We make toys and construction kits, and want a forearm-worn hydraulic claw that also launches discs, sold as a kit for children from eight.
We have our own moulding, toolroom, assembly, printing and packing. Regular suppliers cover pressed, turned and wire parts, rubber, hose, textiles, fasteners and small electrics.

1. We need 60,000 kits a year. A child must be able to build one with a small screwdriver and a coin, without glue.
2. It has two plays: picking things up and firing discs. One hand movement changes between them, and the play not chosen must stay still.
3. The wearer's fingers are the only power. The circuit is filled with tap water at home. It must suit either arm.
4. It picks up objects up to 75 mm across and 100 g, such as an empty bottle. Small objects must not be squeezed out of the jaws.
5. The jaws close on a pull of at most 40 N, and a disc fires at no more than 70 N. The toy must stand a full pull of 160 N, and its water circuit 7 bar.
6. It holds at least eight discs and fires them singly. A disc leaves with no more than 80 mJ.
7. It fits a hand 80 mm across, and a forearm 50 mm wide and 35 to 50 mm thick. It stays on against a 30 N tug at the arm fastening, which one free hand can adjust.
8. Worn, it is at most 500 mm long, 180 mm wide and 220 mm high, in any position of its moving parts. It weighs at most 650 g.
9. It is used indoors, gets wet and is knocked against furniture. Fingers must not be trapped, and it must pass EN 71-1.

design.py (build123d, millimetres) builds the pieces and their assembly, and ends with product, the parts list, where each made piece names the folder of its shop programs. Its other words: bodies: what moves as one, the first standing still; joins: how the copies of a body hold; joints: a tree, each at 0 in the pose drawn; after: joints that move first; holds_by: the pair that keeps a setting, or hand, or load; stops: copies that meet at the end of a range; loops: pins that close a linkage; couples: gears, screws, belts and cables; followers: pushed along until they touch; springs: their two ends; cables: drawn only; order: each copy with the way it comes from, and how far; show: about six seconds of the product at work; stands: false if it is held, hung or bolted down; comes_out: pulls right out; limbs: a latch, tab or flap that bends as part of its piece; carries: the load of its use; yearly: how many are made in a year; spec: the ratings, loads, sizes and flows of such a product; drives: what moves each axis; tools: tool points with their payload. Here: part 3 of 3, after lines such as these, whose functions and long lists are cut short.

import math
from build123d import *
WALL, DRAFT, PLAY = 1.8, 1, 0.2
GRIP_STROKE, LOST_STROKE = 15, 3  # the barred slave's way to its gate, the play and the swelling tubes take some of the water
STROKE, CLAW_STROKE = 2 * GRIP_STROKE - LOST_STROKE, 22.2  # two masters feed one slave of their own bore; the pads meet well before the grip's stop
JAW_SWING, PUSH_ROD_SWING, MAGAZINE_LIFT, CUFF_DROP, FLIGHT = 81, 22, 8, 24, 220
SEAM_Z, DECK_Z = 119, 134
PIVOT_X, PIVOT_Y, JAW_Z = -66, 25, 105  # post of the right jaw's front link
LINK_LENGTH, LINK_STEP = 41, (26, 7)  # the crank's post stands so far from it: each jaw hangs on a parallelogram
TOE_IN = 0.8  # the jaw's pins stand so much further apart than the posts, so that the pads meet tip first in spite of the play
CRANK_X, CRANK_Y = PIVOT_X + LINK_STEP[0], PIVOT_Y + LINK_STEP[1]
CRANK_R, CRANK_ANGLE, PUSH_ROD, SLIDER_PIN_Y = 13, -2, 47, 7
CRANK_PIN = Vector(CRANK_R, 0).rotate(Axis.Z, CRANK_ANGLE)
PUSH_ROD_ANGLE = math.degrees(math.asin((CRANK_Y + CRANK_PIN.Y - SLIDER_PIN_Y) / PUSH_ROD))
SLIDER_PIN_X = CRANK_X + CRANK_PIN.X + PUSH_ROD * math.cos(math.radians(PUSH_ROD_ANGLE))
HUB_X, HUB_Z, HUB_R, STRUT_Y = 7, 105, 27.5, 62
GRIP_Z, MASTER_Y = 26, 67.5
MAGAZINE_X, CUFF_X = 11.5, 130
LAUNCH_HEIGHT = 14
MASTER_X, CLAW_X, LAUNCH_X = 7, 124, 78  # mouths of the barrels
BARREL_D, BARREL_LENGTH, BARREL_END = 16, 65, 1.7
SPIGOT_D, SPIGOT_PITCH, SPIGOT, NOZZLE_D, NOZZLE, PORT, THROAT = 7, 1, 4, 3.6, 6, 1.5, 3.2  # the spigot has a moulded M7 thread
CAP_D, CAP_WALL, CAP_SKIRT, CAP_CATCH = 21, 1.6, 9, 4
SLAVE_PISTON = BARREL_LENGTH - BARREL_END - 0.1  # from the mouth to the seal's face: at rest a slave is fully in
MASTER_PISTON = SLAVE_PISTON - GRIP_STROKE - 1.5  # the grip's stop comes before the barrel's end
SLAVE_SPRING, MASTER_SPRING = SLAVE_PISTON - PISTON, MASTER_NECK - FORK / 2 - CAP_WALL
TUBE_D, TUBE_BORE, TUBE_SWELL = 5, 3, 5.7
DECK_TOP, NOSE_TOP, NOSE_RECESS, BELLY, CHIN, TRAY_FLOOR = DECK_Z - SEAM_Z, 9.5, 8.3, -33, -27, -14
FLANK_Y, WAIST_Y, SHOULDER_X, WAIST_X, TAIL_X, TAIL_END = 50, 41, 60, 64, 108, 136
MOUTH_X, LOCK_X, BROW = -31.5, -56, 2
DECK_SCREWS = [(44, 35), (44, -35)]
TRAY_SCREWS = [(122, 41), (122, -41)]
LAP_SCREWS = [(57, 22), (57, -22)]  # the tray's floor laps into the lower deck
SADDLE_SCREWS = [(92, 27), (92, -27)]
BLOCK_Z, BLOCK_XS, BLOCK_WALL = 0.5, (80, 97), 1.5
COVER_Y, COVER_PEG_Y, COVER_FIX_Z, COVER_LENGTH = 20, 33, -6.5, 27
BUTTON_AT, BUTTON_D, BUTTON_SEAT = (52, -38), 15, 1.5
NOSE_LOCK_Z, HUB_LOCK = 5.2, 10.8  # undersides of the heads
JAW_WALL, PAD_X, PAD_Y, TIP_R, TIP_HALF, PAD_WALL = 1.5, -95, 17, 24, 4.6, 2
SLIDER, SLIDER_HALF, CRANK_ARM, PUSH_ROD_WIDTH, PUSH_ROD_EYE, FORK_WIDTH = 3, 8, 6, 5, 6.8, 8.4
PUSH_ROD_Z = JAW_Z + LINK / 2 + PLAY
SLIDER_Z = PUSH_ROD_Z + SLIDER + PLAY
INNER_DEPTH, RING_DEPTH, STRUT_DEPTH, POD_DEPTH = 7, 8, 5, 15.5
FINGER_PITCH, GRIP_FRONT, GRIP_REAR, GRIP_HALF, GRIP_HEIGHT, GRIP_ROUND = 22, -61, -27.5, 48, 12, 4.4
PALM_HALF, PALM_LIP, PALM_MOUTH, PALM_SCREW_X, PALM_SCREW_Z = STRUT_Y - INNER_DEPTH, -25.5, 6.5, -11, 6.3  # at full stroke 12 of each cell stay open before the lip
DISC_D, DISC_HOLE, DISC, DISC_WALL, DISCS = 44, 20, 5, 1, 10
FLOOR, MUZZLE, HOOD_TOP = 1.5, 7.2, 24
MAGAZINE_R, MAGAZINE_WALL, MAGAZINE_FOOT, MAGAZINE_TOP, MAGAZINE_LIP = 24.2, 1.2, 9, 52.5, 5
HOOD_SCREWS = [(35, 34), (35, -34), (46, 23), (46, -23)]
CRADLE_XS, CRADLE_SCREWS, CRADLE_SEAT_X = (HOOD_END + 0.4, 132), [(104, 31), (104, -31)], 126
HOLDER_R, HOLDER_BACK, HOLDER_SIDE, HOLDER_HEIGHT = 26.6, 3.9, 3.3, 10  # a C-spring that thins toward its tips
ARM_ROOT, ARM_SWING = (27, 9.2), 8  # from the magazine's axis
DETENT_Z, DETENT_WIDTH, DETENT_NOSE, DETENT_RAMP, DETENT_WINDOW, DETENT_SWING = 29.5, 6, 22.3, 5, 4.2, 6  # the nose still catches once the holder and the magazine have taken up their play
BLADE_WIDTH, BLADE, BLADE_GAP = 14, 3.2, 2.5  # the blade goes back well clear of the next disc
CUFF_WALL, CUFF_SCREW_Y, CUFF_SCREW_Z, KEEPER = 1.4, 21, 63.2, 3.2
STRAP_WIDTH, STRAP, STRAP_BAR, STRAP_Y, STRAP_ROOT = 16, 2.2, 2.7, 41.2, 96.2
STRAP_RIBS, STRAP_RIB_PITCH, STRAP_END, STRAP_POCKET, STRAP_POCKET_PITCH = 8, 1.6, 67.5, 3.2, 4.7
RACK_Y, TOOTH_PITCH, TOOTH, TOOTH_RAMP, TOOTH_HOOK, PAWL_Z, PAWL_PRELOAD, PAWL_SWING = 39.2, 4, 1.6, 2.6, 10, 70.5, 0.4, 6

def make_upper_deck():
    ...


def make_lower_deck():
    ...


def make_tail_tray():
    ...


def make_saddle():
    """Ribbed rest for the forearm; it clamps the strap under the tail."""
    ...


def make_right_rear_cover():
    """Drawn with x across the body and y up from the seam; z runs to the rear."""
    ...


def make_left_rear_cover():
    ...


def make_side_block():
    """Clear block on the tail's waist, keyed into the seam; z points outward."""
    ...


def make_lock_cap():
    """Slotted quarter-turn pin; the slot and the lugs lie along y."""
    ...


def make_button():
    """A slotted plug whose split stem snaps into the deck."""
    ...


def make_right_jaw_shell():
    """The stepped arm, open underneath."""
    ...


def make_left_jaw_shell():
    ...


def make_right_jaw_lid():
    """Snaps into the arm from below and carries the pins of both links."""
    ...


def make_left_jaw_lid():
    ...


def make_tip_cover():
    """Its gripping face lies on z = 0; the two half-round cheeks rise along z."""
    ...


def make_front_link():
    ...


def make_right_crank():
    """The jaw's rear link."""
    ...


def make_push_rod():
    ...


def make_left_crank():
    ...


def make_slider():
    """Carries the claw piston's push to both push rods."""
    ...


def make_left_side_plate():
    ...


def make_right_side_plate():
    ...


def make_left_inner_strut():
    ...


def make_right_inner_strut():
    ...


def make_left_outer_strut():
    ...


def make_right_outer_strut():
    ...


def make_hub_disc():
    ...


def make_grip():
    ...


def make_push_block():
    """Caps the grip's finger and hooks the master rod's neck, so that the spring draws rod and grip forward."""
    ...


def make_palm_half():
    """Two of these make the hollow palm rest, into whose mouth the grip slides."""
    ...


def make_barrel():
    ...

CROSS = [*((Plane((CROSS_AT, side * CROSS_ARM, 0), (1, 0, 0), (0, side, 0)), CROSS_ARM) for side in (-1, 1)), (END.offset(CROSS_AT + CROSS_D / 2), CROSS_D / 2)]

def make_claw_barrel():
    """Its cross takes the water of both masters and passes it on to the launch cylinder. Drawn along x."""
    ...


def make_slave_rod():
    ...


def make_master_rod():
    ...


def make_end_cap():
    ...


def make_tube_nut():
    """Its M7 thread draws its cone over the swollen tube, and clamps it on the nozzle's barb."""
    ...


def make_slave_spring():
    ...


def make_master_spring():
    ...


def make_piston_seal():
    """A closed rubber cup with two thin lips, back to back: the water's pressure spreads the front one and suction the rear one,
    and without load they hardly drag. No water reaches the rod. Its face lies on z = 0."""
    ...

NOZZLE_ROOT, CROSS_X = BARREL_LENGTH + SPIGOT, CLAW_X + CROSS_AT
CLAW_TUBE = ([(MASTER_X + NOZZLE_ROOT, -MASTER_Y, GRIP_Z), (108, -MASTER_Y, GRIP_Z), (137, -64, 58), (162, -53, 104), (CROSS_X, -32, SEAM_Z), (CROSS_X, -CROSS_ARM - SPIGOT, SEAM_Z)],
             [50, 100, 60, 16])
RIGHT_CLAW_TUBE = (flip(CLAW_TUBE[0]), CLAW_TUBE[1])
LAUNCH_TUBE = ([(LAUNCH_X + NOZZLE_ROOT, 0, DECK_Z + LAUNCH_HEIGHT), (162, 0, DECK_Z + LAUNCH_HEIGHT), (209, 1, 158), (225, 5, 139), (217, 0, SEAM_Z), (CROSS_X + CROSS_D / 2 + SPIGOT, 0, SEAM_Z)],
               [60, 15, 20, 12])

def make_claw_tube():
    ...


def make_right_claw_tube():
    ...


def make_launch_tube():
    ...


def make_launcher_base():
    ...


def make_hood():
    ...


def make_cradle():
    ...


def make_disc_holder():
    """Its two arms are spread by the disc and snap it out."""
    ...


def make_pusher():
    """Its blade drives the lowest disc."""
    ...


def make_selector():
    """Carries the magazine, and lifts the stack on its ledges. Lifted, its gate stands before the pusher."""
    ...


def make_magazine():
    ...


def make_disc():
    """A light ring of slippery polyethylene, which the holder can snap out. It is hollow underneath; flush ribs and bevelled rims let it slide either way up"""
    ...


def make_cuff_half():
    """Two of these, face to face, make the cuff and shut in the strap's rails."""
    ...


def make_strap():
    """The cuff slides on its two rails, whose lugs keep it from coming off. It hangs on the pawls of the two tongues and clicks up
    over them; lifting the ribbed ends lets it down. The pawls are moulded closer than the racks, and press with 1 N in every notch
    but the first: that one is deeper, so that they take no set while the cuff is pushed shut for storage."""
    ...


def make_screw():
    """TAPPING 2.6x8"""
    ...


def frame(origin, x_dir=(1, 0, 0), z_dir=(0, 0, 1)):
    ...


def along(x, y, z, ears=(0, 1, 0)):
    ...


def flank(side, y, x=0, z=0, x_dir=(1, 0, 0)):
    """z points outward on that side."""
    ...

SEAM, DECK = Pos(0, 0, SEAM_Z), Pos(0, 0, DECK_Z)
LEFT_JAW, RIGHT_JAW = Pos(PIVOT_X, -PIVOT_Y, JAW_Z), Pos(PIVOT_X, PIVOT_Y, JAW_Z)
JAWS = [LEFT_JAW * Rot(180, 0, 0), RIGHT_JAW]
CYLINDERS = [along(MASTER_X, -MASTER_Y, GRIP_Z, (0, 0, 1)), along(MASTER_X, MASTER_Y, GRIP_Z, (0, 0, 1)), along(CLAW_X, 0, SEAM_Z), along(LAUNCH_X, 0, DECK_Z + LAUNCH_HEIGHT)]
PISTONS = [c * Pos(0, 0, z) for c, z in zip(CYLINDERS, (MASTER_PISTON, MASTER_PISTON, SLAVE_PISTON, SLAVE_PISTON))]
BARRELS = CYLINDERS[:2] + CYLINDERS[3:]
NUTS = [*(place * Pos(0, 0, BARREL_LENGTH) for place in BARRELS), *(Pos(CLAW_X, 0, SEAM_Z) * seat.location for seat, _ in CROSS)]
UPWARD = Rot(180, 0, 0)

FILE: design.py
SCREWS = [
    *(Pos(x, y, DECK_Z - WALL) * UPWARD for x, y in HOOD_SCREWS + CRADLE_SCREWS),
    *(Pos(x, y, SEAM_Z - WALL) * UPWARD for x, y in DECK_SCREWS + TRAY_SCREWS),
    *(Pos(x, y, SEAM_Z + TRAY_FLOOR + WALL) for x, y in LAP_SCREWS),
    *(Pos(x, y, SEAM_Z + TRAY_FLOOR - WALL) * UPWARD for x, y in SADDLE_SCREWS),
    *(frame((TAIL_END - WALL - 0.15, side * COVER_Y, SEAM_Z + COVER_FIX_Z), (0, 1, 0), (-1, 0, 0)) for side in (-1, 1)),
    *(flank(side, PALM_HALF + WALL, PALM_SCREW_X, GRIP_Z + z) for side in (-1, 1) for z in (PALM_SCREW_Z, -PALM_SCREW_Z)),
    *(frame((CUFF_X + side * WALL, -side * CUFF_SCREW_Y, CUFF_SCREW_Z), (0, 1, 0), (side, 0, 0)) for side in (-1, 1)),
]

if __name__ == "__main__":
    side_block, lock_cap, tip_cover = make_side_block(), make_lock_cap(), make_tip_cover()
    hub_disc, push_block, palm_half, cuff_half, disc, screw = make_hub_disc(), make_push_block(), make_palm_half(), make_cuff_half(), make_disc(), make_screw()
    barrel, end_cap, tube_nut, piston_seal = make_barrel(), make_end_cap(), make_tube_nut(), make_piston_seal()
    master_rod, slave_rod, master_spring, slave_spring = make_master_rod(), make_slave_rod(), make_master_spring(), make_slave_spring()
    front_link, push_rod = make_front_link(), make_push_rod()
    left, right = flank(-1, STRUT_Y), flank(-1, -STRUT_Y)
    assembly = Compound(children=[
        SEAM * make_lower_deck(),  # Lower deck-1
        SEAM * make_upper_deck(),  # Upper deck-1
        SEAM * make_tail_tray(),  # Tail tray-1
        Pos(0, 0, SEAM_Z + TRAY_FLOOR) * make_saddle(),  # Saddle-1
        along(TAIL_END, 0, SEAM_Z) * make_left_rear_cover(),  # Left rear cover-1
        along(TAIL_END, 0, SEAM_Z) * make_right_rear_cover(),  # Right rear cover-1
        *[flank(side, WAIST_Y, 0, SEAM_Z + BLOCK_Z) * side_block for side in (-1, 1)],  # Side block
        Pos(LOCK_X, 0, SEAM_Z + NOSE_LOCK_Z) * lock_cap,  # Lock cap-1
        *[flank(side, STRUT_Y + HUB_LOCK, HUB_X, HUB_Z) * lock_cap for side in (-1, 1)],  # Lock cap
        Pos(*BUTTON_AT, DECK_Z + BUTTON_SEAT) * make_button(),  # Button-1
        LEFT_JAW * make_left_jaw_shell(),  # Left jaw shell-1
        RIGHT_JAW * make_right_jaw_shell(),  # Right jaw shell-1
        LEFT_JAW * make_left_jaw_lid(),  # Left jaw lid-1
        RIGHT_JAW * make_right_jaw_lid(),  # Right jaw lid-1
        *[place * frame((PAD_X, PAD_Y, 0), (1, 0, 0), (0, 1, 0)) * tip_cover for place in JAWS],  # Tip cover
        *[place * front_link for place in (LEFT_JAW * Rot(0, 0, 180), RIGHT_JAW)],  # Front link
        Pos(CRANK_X, -CRANK_Y, JAW_Z) * make_left_crank(),  # Left crank-1
        Pos(CRANK_X, CRANK_Y, JAW_Z) * make_right_crank(),  # Right crank-1
        *[Pos(SLIDER_PIN_X, side * SLIDER_PIN_Y, PUSH_ROD_Z) * Rot(0, 0, 180 - side * PUSH_ROD_ANGLE) * push_rod for side in (-1, 1)],  # Push rod
        Pos(0, 0, SLIDER_Z) * make_slider(),  # Slider-1
        flank(-1, FLANK_Y) * make_left_side_plate(),  # Left side plate-1
        flank(-1, -FLANK_Y) * make_right_side_plate(),  # Right side plate-1
        left * make_left_inner_strut(),  # Left inner strut-1
        right * make_right_inner_strut(),  # Right inner strut-1
        left * make_left_outer_strut(),  # Left outer strut-1
        right * make_right_outer_strut(),  # Right outer strut-1
        *[flank(side, STRUT_Y + RING_DEPTH, HUB_X, HUB_Z) * hub_disc for side in (-1, 1)],  # Hub disc
        Pos(0, 0, GRIP_Z) * make_grip(),  # Grip-1
        *[flank(side, STRUT_Y, 0, GRIP_Z) * push_block for side in (-1, 1)],  # Push block
        *[Pos(0, 0, GRIP_Z) * Rot(turn, 0, 0) * palm_half for turn in (0, 180)],  # Palm half
        *[place * barrel for place in BARRELS],  # Barrel
        Pos(CLAW_X, 0, SEAM_Z) * make_claw_barrel(),  # Claw barrel-1
        *[place * end_cap for place in CYLINDERS],  # End cap
        *[place * tube_nut for place in NUTS],  # Tube nut
        *[place * Rot(0, -90, 0) * master_rod for place in PISTONS[:2]],  # Master rod
        *[place * Rot(0, -90, 0) * slave_rod for place in PISTONS[2:]],  # Slave rod
        *[place * piston_seal for place in PISTONS],  # Piston seal
        *[place * Pos(0, 0, -CAP_WALL - MASTER_SPRING) * master_spring for place in CYLINDERS[:2]],  # Master spring
        *[place * slave_spring for place in CYLINDERS[2:]],  # Slave spring
        Location() * make_claw_tube(),  # Claw tube-1
        Location() * make_right_claw_tube(),  # Right claw tube-1
        Location() * make_launch_tube(),  # Launch tube-1
        DECK * make_launcher_base(),  # Launcher base-1
        DECK * make_hood(),  # Hood-1
        DECK * make_cradle(),  # Cradle-1
        Pos(MAGAZINE_X, 0, DECK_Z + FLOOR) * make_disc_holder(),  # Disc holder-1
        Pos(0, 0, DECK_Z + FLOOR + PLAY / 2) * make_pusher(),  # Pusher-1
        Pos(MAGAZINE_X, 0, DECK_Z) * make_selector(),  # Selector-1
        Pos(MAGAZINE_X, 0, DECK_Z + MAGAZINE_FOOT) * make_magazine(),  # Magazine-1
        *[Pos(MAGAZINE_X, 0, DECK_Z + FLOOR + k * DISC) * disc for k in range(DISCS)],  # Disc
        *[frame((CUFF_X, 0, 0), (0, side, 0), (side, 0, 0)) * cuff_half for side in (-1, 1)],  # Cuff half
        along(CUFF_X, 0, 0) * make_strap(),  # Strap-1
        *[place * screw for place in SCREWS],  # Screw
    ])

BLUE, YELLOW, BLACK = "#4a4f86 plastic", "#e2ac24 plastic", "#1c1c1e plastic"
MADE = {
    ("ABS", BLUE): ["Lower deck", "Upper deck", "Saddle", "Grip"],
    ("ABS", YELLOW): ["Left jaw shell", "Right jaw shell", "Left jaw lid", "Right jaw lid", "Left side plate", "Right side plate", "Left inner strut", "Right inner strut", "Hub disc"],
    ("ABS", BLACK): ["Tail tray", "Left rear cover", "Right rear cover", "Lock cap", "Button", "Left outer strut", "Right outer strut", "Push block", "Palm half", "Launcher base", "Hood", "Cradle"],
    ("acetal (POM)", BLACK): ["Front link", "Left crank", "Right crank", "Push rod", "Slider", "Disc holder", "Pusher", "Selector"],
    ("acetal (POM)", BLUE): ["End cap", "Master rod", "Slave rod"],
    ("PC", "clear"): ["Side block", "Barrel", "Claw barrel", "Tube nut", "Magazine"],
    ("TPE", BLACK): ["Tip cover"],
    ("PP", BLACK): ["Cuff half"],
    ("PP", BLUE): ["Strap"],
    ("LDPE", "#d6cc3c plastic"): ["Disc"],
    ("stainless steel 304", "stainless steel"): ["Master spring", "Slave spring"],
}
PIECES = {name: {"folder": name.lower().replace(" ", "_"), "material": material, "finish": finish} for (material, finish), names in MADE.items() for name in names}
for name, male, seats in (("Barrel", True, [Plane.XY.offset(BARREL_LENGTH)]), ("Claw barrel", True, [seat for seat, _ in CROSS]), ("Tube nut", False, [Plane.XY])):
    PIECES[name]["threads"] = [{"male": male, "d": SPIGOT_D, "pitch": SPIGOT_PITCH, "from": list(seat.origin), "to": list(seat.offset(SPIGOT).origin)} for seat in seats]
PIECES |= {name: {"bought": "soft polyurethane tube 5 x 3", "material": "TPU", "finish": "clear", "flexible": True, "tube": TUBE_D} for name in ("Claw tube", "Right claw tube", "Launch tube")}
PIECES |= {"Piston seal": {"bought": "double-lip piston cup for 13 bore, 60 Shore A, oiled", "material": "silicone", "finish": "#4a4f86 rubber"}, "Screw": {"bought": "TAPPING 2.6x8"}}

X, Y, Z = [1, 0, 0], [0, 1, 0], [0, 0, 1]
FORWARD, DOWN = [-1, 0, 0], [0, 0, -1]
SIDES = ((1, "Left", -1), (2, "Right", 1))
LAUNCH_Z = DECK_Z + LAUNCH_HEIGHT
SNAP = BLADE_GAP + 20  # the stroke at which the holder's nubs overcome friction and shoot the disc out
RISE = [MAGAZINE_X, 0, DECK_Z + FLOOR]
BARREL_OF = {1: "Barrel-1", 2: "Barrel-2", 3: "Claw barrel-1", 4: "Barrel-3"}
TUBES = (("Claw tube-1", 1, [0, -1, 0]), ("Right claw tube-1", 2, Y), ("Launch tube-1", 3, X))  # from this barrel to that side of the cross


def copies(name, *numbers):
    return [f"{name}-{n}" for n in numbers]


def put(names, way=None, travel=40, **how):
    return {"put": [names] if isinstance(names, str) else names, **({"from": way, "travel": travel} if way else {}), **how}


def cylinder(n, kind, k):
    spring = [put(f"{kind} spring-{k}", FORWARD, 100)]
    closing = [put(BARREL_OF[n], X, 80), put(f"End cap-{n}", FORWARD, 70)]
    rest = spring + closing if kind == "Slave" else closing + spring + [put(f"Push block-{n}", [0, SIDES[k - 1][2], 0])]
    return {"group": f"cylinder {n}", "steps": [put(f"{kind} rod-{k}"), put(f"Piston seal-{n}", X, 15), *rest]}


def lock(name, at, axis):
    return put(name, axis, turn={"at": at, "axis": axis, "angle": 90})


def run(route):
    """Points and directions along a tube."""
    way = Wire(FilletPolyline(*route[0], radius=route[1]).edges())
    return [["frame", way @ (k / 20), way % (k / 20)] for k in range(21)]


def turned_back(points):
    return [[body, at, -Vector(way)] for body, at, way in points[::-1]]


def water(side, route, way, onward, piston, x, z):
    """The column of water from that side's master piston through its tube to the cross, which it leaves by that way for a slave piston."""
    cross = [["frame", [CROSS_X, side * THROAT / 2, SEAM_Z], [0, -side, 0]], ["frame", [CROSS_X + way[0] * THROAT / 2, 0, SEAM_Z], way]]
    return {"d": PORT - 0.4, "finish": "clear",
            "through": [["grip", [MASTER_X + MASTER_PISTON, side * MASTER_Y, GRIP_Z], X], *run(route), *cross, *onward, [piston, [x + SLAVE_PISTON, 0, z], FORWARD]]}


def hinge(name, on, moves, x, y, side, reach):
    return {"name": name, "type": "hinge", "on": on, "moves": moves, "at": [x, side * y, JAW_Z], "axis": [0, 0, side], "range": reach}


product = {
    "name": "Hydraulic claw with disc launcher",
    "yearly": 60000,
    "pieces": PIECES,

    "bodies": {
        "frame": ["Lower deck-1"],
        "grip": ["Grip-1", *copies("Push block", 1, 2), *copies("Master rod", 1, 2), *copies("Piston seal", 1, 2)],
        "claw piston": ["Slave rod-1", "Piston seal-3", "Slider-1"],
        "launch piston": ["Slave rod-2", "Piston seal-4", "Pusher-1"],
        **{f"{name.lower()} {body}": members for n, name, side in SIDES for body, members in (
            ("push rod", [f"Push rod-{n}"]), ("crank", [f"{name} crank-1"]), ("link", [f"Front link-{n}"]), ("jaw", [f"{name} jaw shell-1", f"{name} jaw lid-1", f"Tip cover-{n}"]))},
        "magazine": ["Selector-1", "Magazine-1", *copies("Disc", *range(2, DISCS + 1))],
        "disc": ["Disc-1"],
        "cuff": [*copies("Cuff half", 1, 2), *copies("Screw", 21, 22)],
    },
    "joins": [
        *([piece, f"{name} jaw shell-1", "snap"] for n, name, _ in SIDES for piece in (f"{name} jaw lid-1", f"Tip cover-{n}")),
        *([f"{name} outer strut-1", f"{name} inner strut-1", "snap"] for _, name, _ in SIDES),
        *([f"Lock cap-{n}", "Lower deck-1", "snap"] for n in (1, 2, 3)),  # bayonets whose lugs click between two ribs after a quarter turn
        *([f"End cap-{n}", name, "snap"] for n, name in BARREL_OF.items()),
        # Each tube is stretched over a barb, where the nut squeezes its wall by a fifth
        *([name, end, "press"] for name, n, _ in TUBES for end in (f"Barrel-{n}", "Claw barrel-1", *copies("Tube nut", n, n + 3))),
        ["Barrel-3", "Cradle-1", "snap"], ["Button-1", "Upper deck-1", "snap"], ["Magazine-1", "Selector-1", "snap"],
        *([f"Disc-{k + 1}", f"Disc-{k}", "rests"] for k in range(2, DISCS)),
    ],
    "joints": [
        {"name": "grip", "type": "slide", "on": "frame", "moves": "grip", "at": [GRIP_FRONT, 0, GRIP_Z], "axis": X, "range": [0, GRIP_STROKE]},
        # The selector's gate frees one slave at a time: the claw's with the magazine up, the launcher's with it down.
        {"name": "claw piston", "type": "slide", "on": "frame", "moves": "claw piston", "at": [CLAW_X, 0, SEAM_Z], "axis": FORWARD, "range": [0, CLAW_STROKE], "after": {"mode": MAGAZINE_LIFT}},
        {"name": "launch piston", "type": "slide", "on": "frame", "moves": "launch piston", "at": [LAUNCH_X, 0, LAUNCH_Z], "axis": FORWARD, "range": [0, STROKE], "after": {"disc": FLIGHT}},
        *(joint for n, name, side in SIDES for this in [name.lower()] for joint in (
            hinge(f"{this} push rod", "claw piston", f"{this} push rod", SLIDER_PIN_X, SLIDER_PIN_Y, side, [-PUSH_ROD_SWING, 0]),
            hinge(f"{this} crank", "frame", f"{this} crank", CRANK_X, CRANK_Y, side, [0, JAW_SWING]),
            hinge(f"{this} link", "frame", f"{this} link", PIVOT_X, PIVOT_Y, side, [0, JAW_SWING]),
            hinge(f"{this} jaw", f"{this} crank", f"{this} jaw", CRANK_X + TOE_IN, CRANK_Y + LINK_LENGTH, side, [-JAW_SWING, 0]))),
        {"name": "mode", "type": "slide", "on": "frame", "moves": "magazine", "at": RISE, "axis": Z, "range": [0, MAGAZINE_LIFT], "holds_by": ["detent", "Magazine-1"]},
        {"name": "disc", "type": "slide", "on": "magazine", "moves": "disc", "at": RISE, "axis": FORWARD, "range": [0, FLIGHT], "comes_out": True, "holds_by": ["Disc holder-1", "Disc-1"]},
        # A ratchet: it clicks up by itself, and goes down only while the strap's ends are lifted
        {"name": "cuff", "type": "slide", "on": "frame", "moves": "cuff", "at": [CUFF_X, 0, PAWL_Z], "axis": DOWN, "range": [0, CUFF_DROP], "holds_by": ["right tongue", "Cuff half-1"]},
    ],
    "stops": [*({"joint": name, "at": at, "between": ["Grip-1", "Left inner strut-1"]} for name, at in (("launch piston", 0), ("launch piston", STROKE))),
              {"joint": "claw piston", "at": CLAW_STROKE, "between": copies("Tip cover", 1, 2)},
              *({"joint": f"{name.lower()} crank", "at": 0, "between": [f"{name} crank-1", "Lower deck-1"]} for _, name, _ in SIDES),
              {"joint": "mode", "at": 0, "between": ["Selector-1", "Upper deck-1"]}, {"joint": "mode", "at": MAGAZINE_LIFT, "between": ["Selector-1", "Hood-1"]},
              *({"joint": "cuff", "at": at, "between": ["Cuff half-1", "Strap-1"]} for at in (0, CUFF_DROP))],
    "loops": [loop for n, name, side in SIDES for this in [name.lower()] for loop in (
        {"between": [f"{this} push rod", f"{this} crank"], "at": [CRANK_X + CRANK_PIN.X, side * (CRANK_Y + CRANK_PIN.Y), PUSH_ROD_Z + SLIDER / 2], "axis": Z},
        {"between": [f"{this} link", f"{this} jaw"], "at": [PIVOT_X, side * (PIVOT_Y + LINK_LENGTH), JAW_Z], "axis": Z})],
    "couples": [{"follows": "grip", "drive": name, "ratio": GRIP_STROKE / STROKE, "cable": True} for name in ("claw piston", "launch piston")],
    # Nothing is electric. The supply is the wearer's hand, which works one closed circuit of water. 23 N start the grip, 30 N close the jaws
    # and about 60 N fire a disc; a full 160 N make 5.5 bar. Letting go is the stop; the springs drive the water back. To fill the circuit, hold the toy
    # tail up under water with the tubes off, and pump the grip until no more air comes. Let go, flush the tubes, and screw them on under water.
    "cables": [water(-1, CLAW_TUBE, FORWARD, [], "claw piston", CLAW_X, SEAM_Z), water(1, RIGHT_CLAW_TUBE, X, turned_back(run(LAUNCH_TUBE)), "launch piston", LAUNCH_X, LAUNCH_Z)],
    # What is left at a slave rod, after springs and friction, of a pull of 70 N and of 160 N. The hand is the drive, not the cylinder
    "drives": [{"joint": name, "by": [BARREL_OF[n + 2], f"Slave rod-{n}"], "rated": 18, "peak": 60, "speed": 50} for n, name in ((1, "claw piston"), (2, "launch piston"))],
    "limbs": [
        *({"name": f"{name.lower()} arm", "of": "Disc holder-1", "box": [[-30, min(side * ARM_ROOT[1], side * 40), -1], [32, max(side * ARM_ROOT[1], side * 40), HOLDER_HEIGHT + 1]],
           "at": [MAGAZINE_X + ARM_ROOT[0], side * ARM_ROOT[1], DECK_Z + FLOOR + HOLDER_HEIGHT / 2], "axis": [0, 0, -side], "range": [0, ARM_SWING]} for _, name, side in SIDES),
        {"name": "detent", "of": "Disc holder-1", "box": [[20, -DETENT_WIDTH, HOLDER_HEIGHT + 0.1], [32, DETENT_WIDTH, 40]],
         "at": [MAGAZINE_X + HOLDER_R + 0.6, 0, DECK_Z + FLOOR + HOLDER_HEIGHT], "axis": Y, "range": [0, DETENT_SWING]},
        *({"name": f"{name.lower()} tongue", "of": "Strap-1", "box": [[min(ys), STRAP_END - 4, -STRAP_WIDTH], [max(ys), STRAP_ROOT - 0.2, STRAP_WIDTH]],
           "at": [CUFF_X, side * (STRAP_Y + STRAP / 2), STRAP_ROOT - 0.2], "axis": [side, 0, 0], "range": [0, PAWL_SWING]} for _, name, side in SIDES for ys in [(side * (RACK_Y - 1), side * 50)]),
    ],
    "followers": [*({"joint": f"{name.lower()} arm", "between": [f"{name.lower()} arm", "Disc-1"], "toward": -1} for _, name, _ in SIDES),
                  {"joint": "detent", "between": ["detent", "Magazine-1"], "toward": -1},
                  *({"joint": f"{name.lower()} tongue", "between": [f"{name.lower()} tongue", "Cuff half-1"], "toward": -1} for _, name, _ in SIDES)],
    "springs": [
        *({"copy": f"Master spring-{n}", "from": ["frame", [MASTER_X - CAP_WALL, side * MASTER_Y, GRIP_Z]], "to": ["grip", [MASTER_X - CAP_WALL - MASTER_SPRING, side * MASTER_Y, GRIP_Z]]} for n, _, side in SIDES),
        *({"copy": f"Slave spring-{n}", "from": ["frame", [x, 0, z]], "to": [body, [x + SLAVE_SPRING, 0, z]]} for n, body, x, z in ((1, "claw piston", CLAW_X, SEAM_Z), (2, "launch piston", LAUNCH_X, LAUNCH_Z))),
    ],
    "order": [
        cylinder(1, "Master", 1), cylinder(2, "Master", 2), cylinder(3, "Slave", 1), cylinder(4, "Slave", 2),
        *({"group": f"{name.lower()} jaw", "steps": [put(f"{name} jaw lid-1"), put([f"Front link-{n}", f"{name} crank-1"], Z, 15), put(f"{name} jaw shell-1", Z, 25), put(f"Tip cover-{n}", [0, -side, 0], 30)]}
          for n, name, side in SIDES),
        {"group": "top", "steps": [
            put("Upper deck-1"), put("Launcher base-1", FORWARD, 60), put("Cradle-1", Z), put(copies("Screw", 5, 6), DOWN), put("Pusher-1", Z), put("Disc holder-1", Z), put("@cylinder 4", Z),
            put("Selector-1", Z, 60), put("Magazine-1", Z), put("Hood-1", Z, 60), put(copies("Screw", 1, 2, 3, 4), DOWN), put("Button-1", Z)]},
        {"group": "tail", "steps": [put("Tail tray-1"), put(["Left rear cover-1", "Right rear cover-1"], X), put(copies("Screw", 15, 16), FORWARD, 15)]},
        {"group": "cuff", "steps": [put("Cuff half-1"), put("Strap-1", X), put("Cuff half-2", X), put("Screw-21", FORWARD), put("Screw-22", X)]},
        {"group": "handle", "steps": [put("Palm half-2"), put("Grip-1", Z, 20), put("Palm half-1", Z, 20)]},
        put("Lower deck-1"), put("@tail", Z), put(copies("Screw", 11, 12), Z), put(copies("Side block", 1, 2), Z, 20),
        put(["@left jaw", "@right jaw"], Z), put(copies("Push rod", 1, 2), Z), put("Slider-1", Z), put("@cylinder 3", Z), put("@top", Z, 60),
        put(copies("Screw", 7, 8, 9, 10), DOWN, 50), lock("Lock cap-1", [LOCK_X, 0, SEAM_Z], Z),
        put("@cuff", DOWN, 50), put("Saddle-1", path=[[0, 0, -20], [-100, 0, 0]]), put(copies("Screw", 13, 14), DOWN),
        put("Left side plate-1", [0, -1, 0]), put("Right side plate-1", Y), put("Right inner strut-1", Y), put("@handle", [0, -1, 0], 135), put(copies("Screw", 19, 20), Y),
        put("Left inner strut-1", [0, -1, 0]), put(copies("Screw", 17, 18), [0, -1, 0]),
        *(step for n, name, side in SIDES for out in [[0, side, 0]] for step in (
            put(f"@cylinder {n}", out), put(f"{name} outer strut-1", out), put(f"Hub disc-{n}", out), lock(f"Lock cap-{n + 1}", [HUB_X, side * STRUT_Y, HUB_Z], out))),
        # The nuts are slipped over each tube before it goes on the nozzles
        *(step for name, n, out in TUBES for step in (put(name, X, 15), put(f"Tube nut-{n}", X, 10), put(f"Tube nut-{n + 3}", out, 10))),
        *(put(f"Disc-{k}", path=[[0, 0, MAGAZINE_TOP - FLOOR - k * DISC - 0.15], [60, 0, 0]]) for k in range(1, DISCS + 1)),
    ],
    "show": [{"move": {"mode": MAGAZINE_LIFT}, "seconds": 0.7}, {"move": {"claw piston": CLAW_STROKE}, "seconds": 1.3}, {"move": {"claw piston": 0}, "seconds": 1.1},
             {"move": {"mode": 0}, "seconds": 0.7}, {"move": {"launch piston": BLADE_GAP}, "seconds": 0.1, "steady": True},
             {"move": {"launch piston": SNAP, "disc": SNAP - BLADE_GAP}, "seconds": 0.6, "steady": True},
             {"move": {"launch piston": STROKE, "disc": FLIGHT}, "seconds": 0.6, "steady": True}, {"move": {"launch piston": 0}, "seconds": 1}],
    "tools": [{"on": "Tip cover-1", "at": [PIVOT_X + PAD_X, -PIVOT_Y - PAD_Y, JAW_Z], "payload_kg": 0.1}],
    "stands": False,  # it is worn on the forearm
    "carries": [{"on": copies("Tip cover", 1, 2), "newtons": 1}],
    "spec": {
        "grams": 570,
        "work": [{"drive": "claw piston", "by": "fluid", "rated": 60, "out": f"{name.lower()} crank", "travel": 79, "newtons": 120} for _, name, _ in SIDES],
        "loads": [{"joint": "grip", "newtons": 160}, *({"in": name, "bar": 7} for name in BARREL_OF.values())],
        "flows": [{"of": "water", "bar": 7, "in": [MASTER_X + BARREL_LENGTH - 5, side * MASTER_Y, GRIP_Z], "out": [x + SLAVE_PISTON + 0.8, 0, z], "bore": 1.2}
                  for side, x, z in ((-1, CLAW_X, SEAM_Z), (1, LAUNCH_X, LAUNCH_Z))],
    },
}
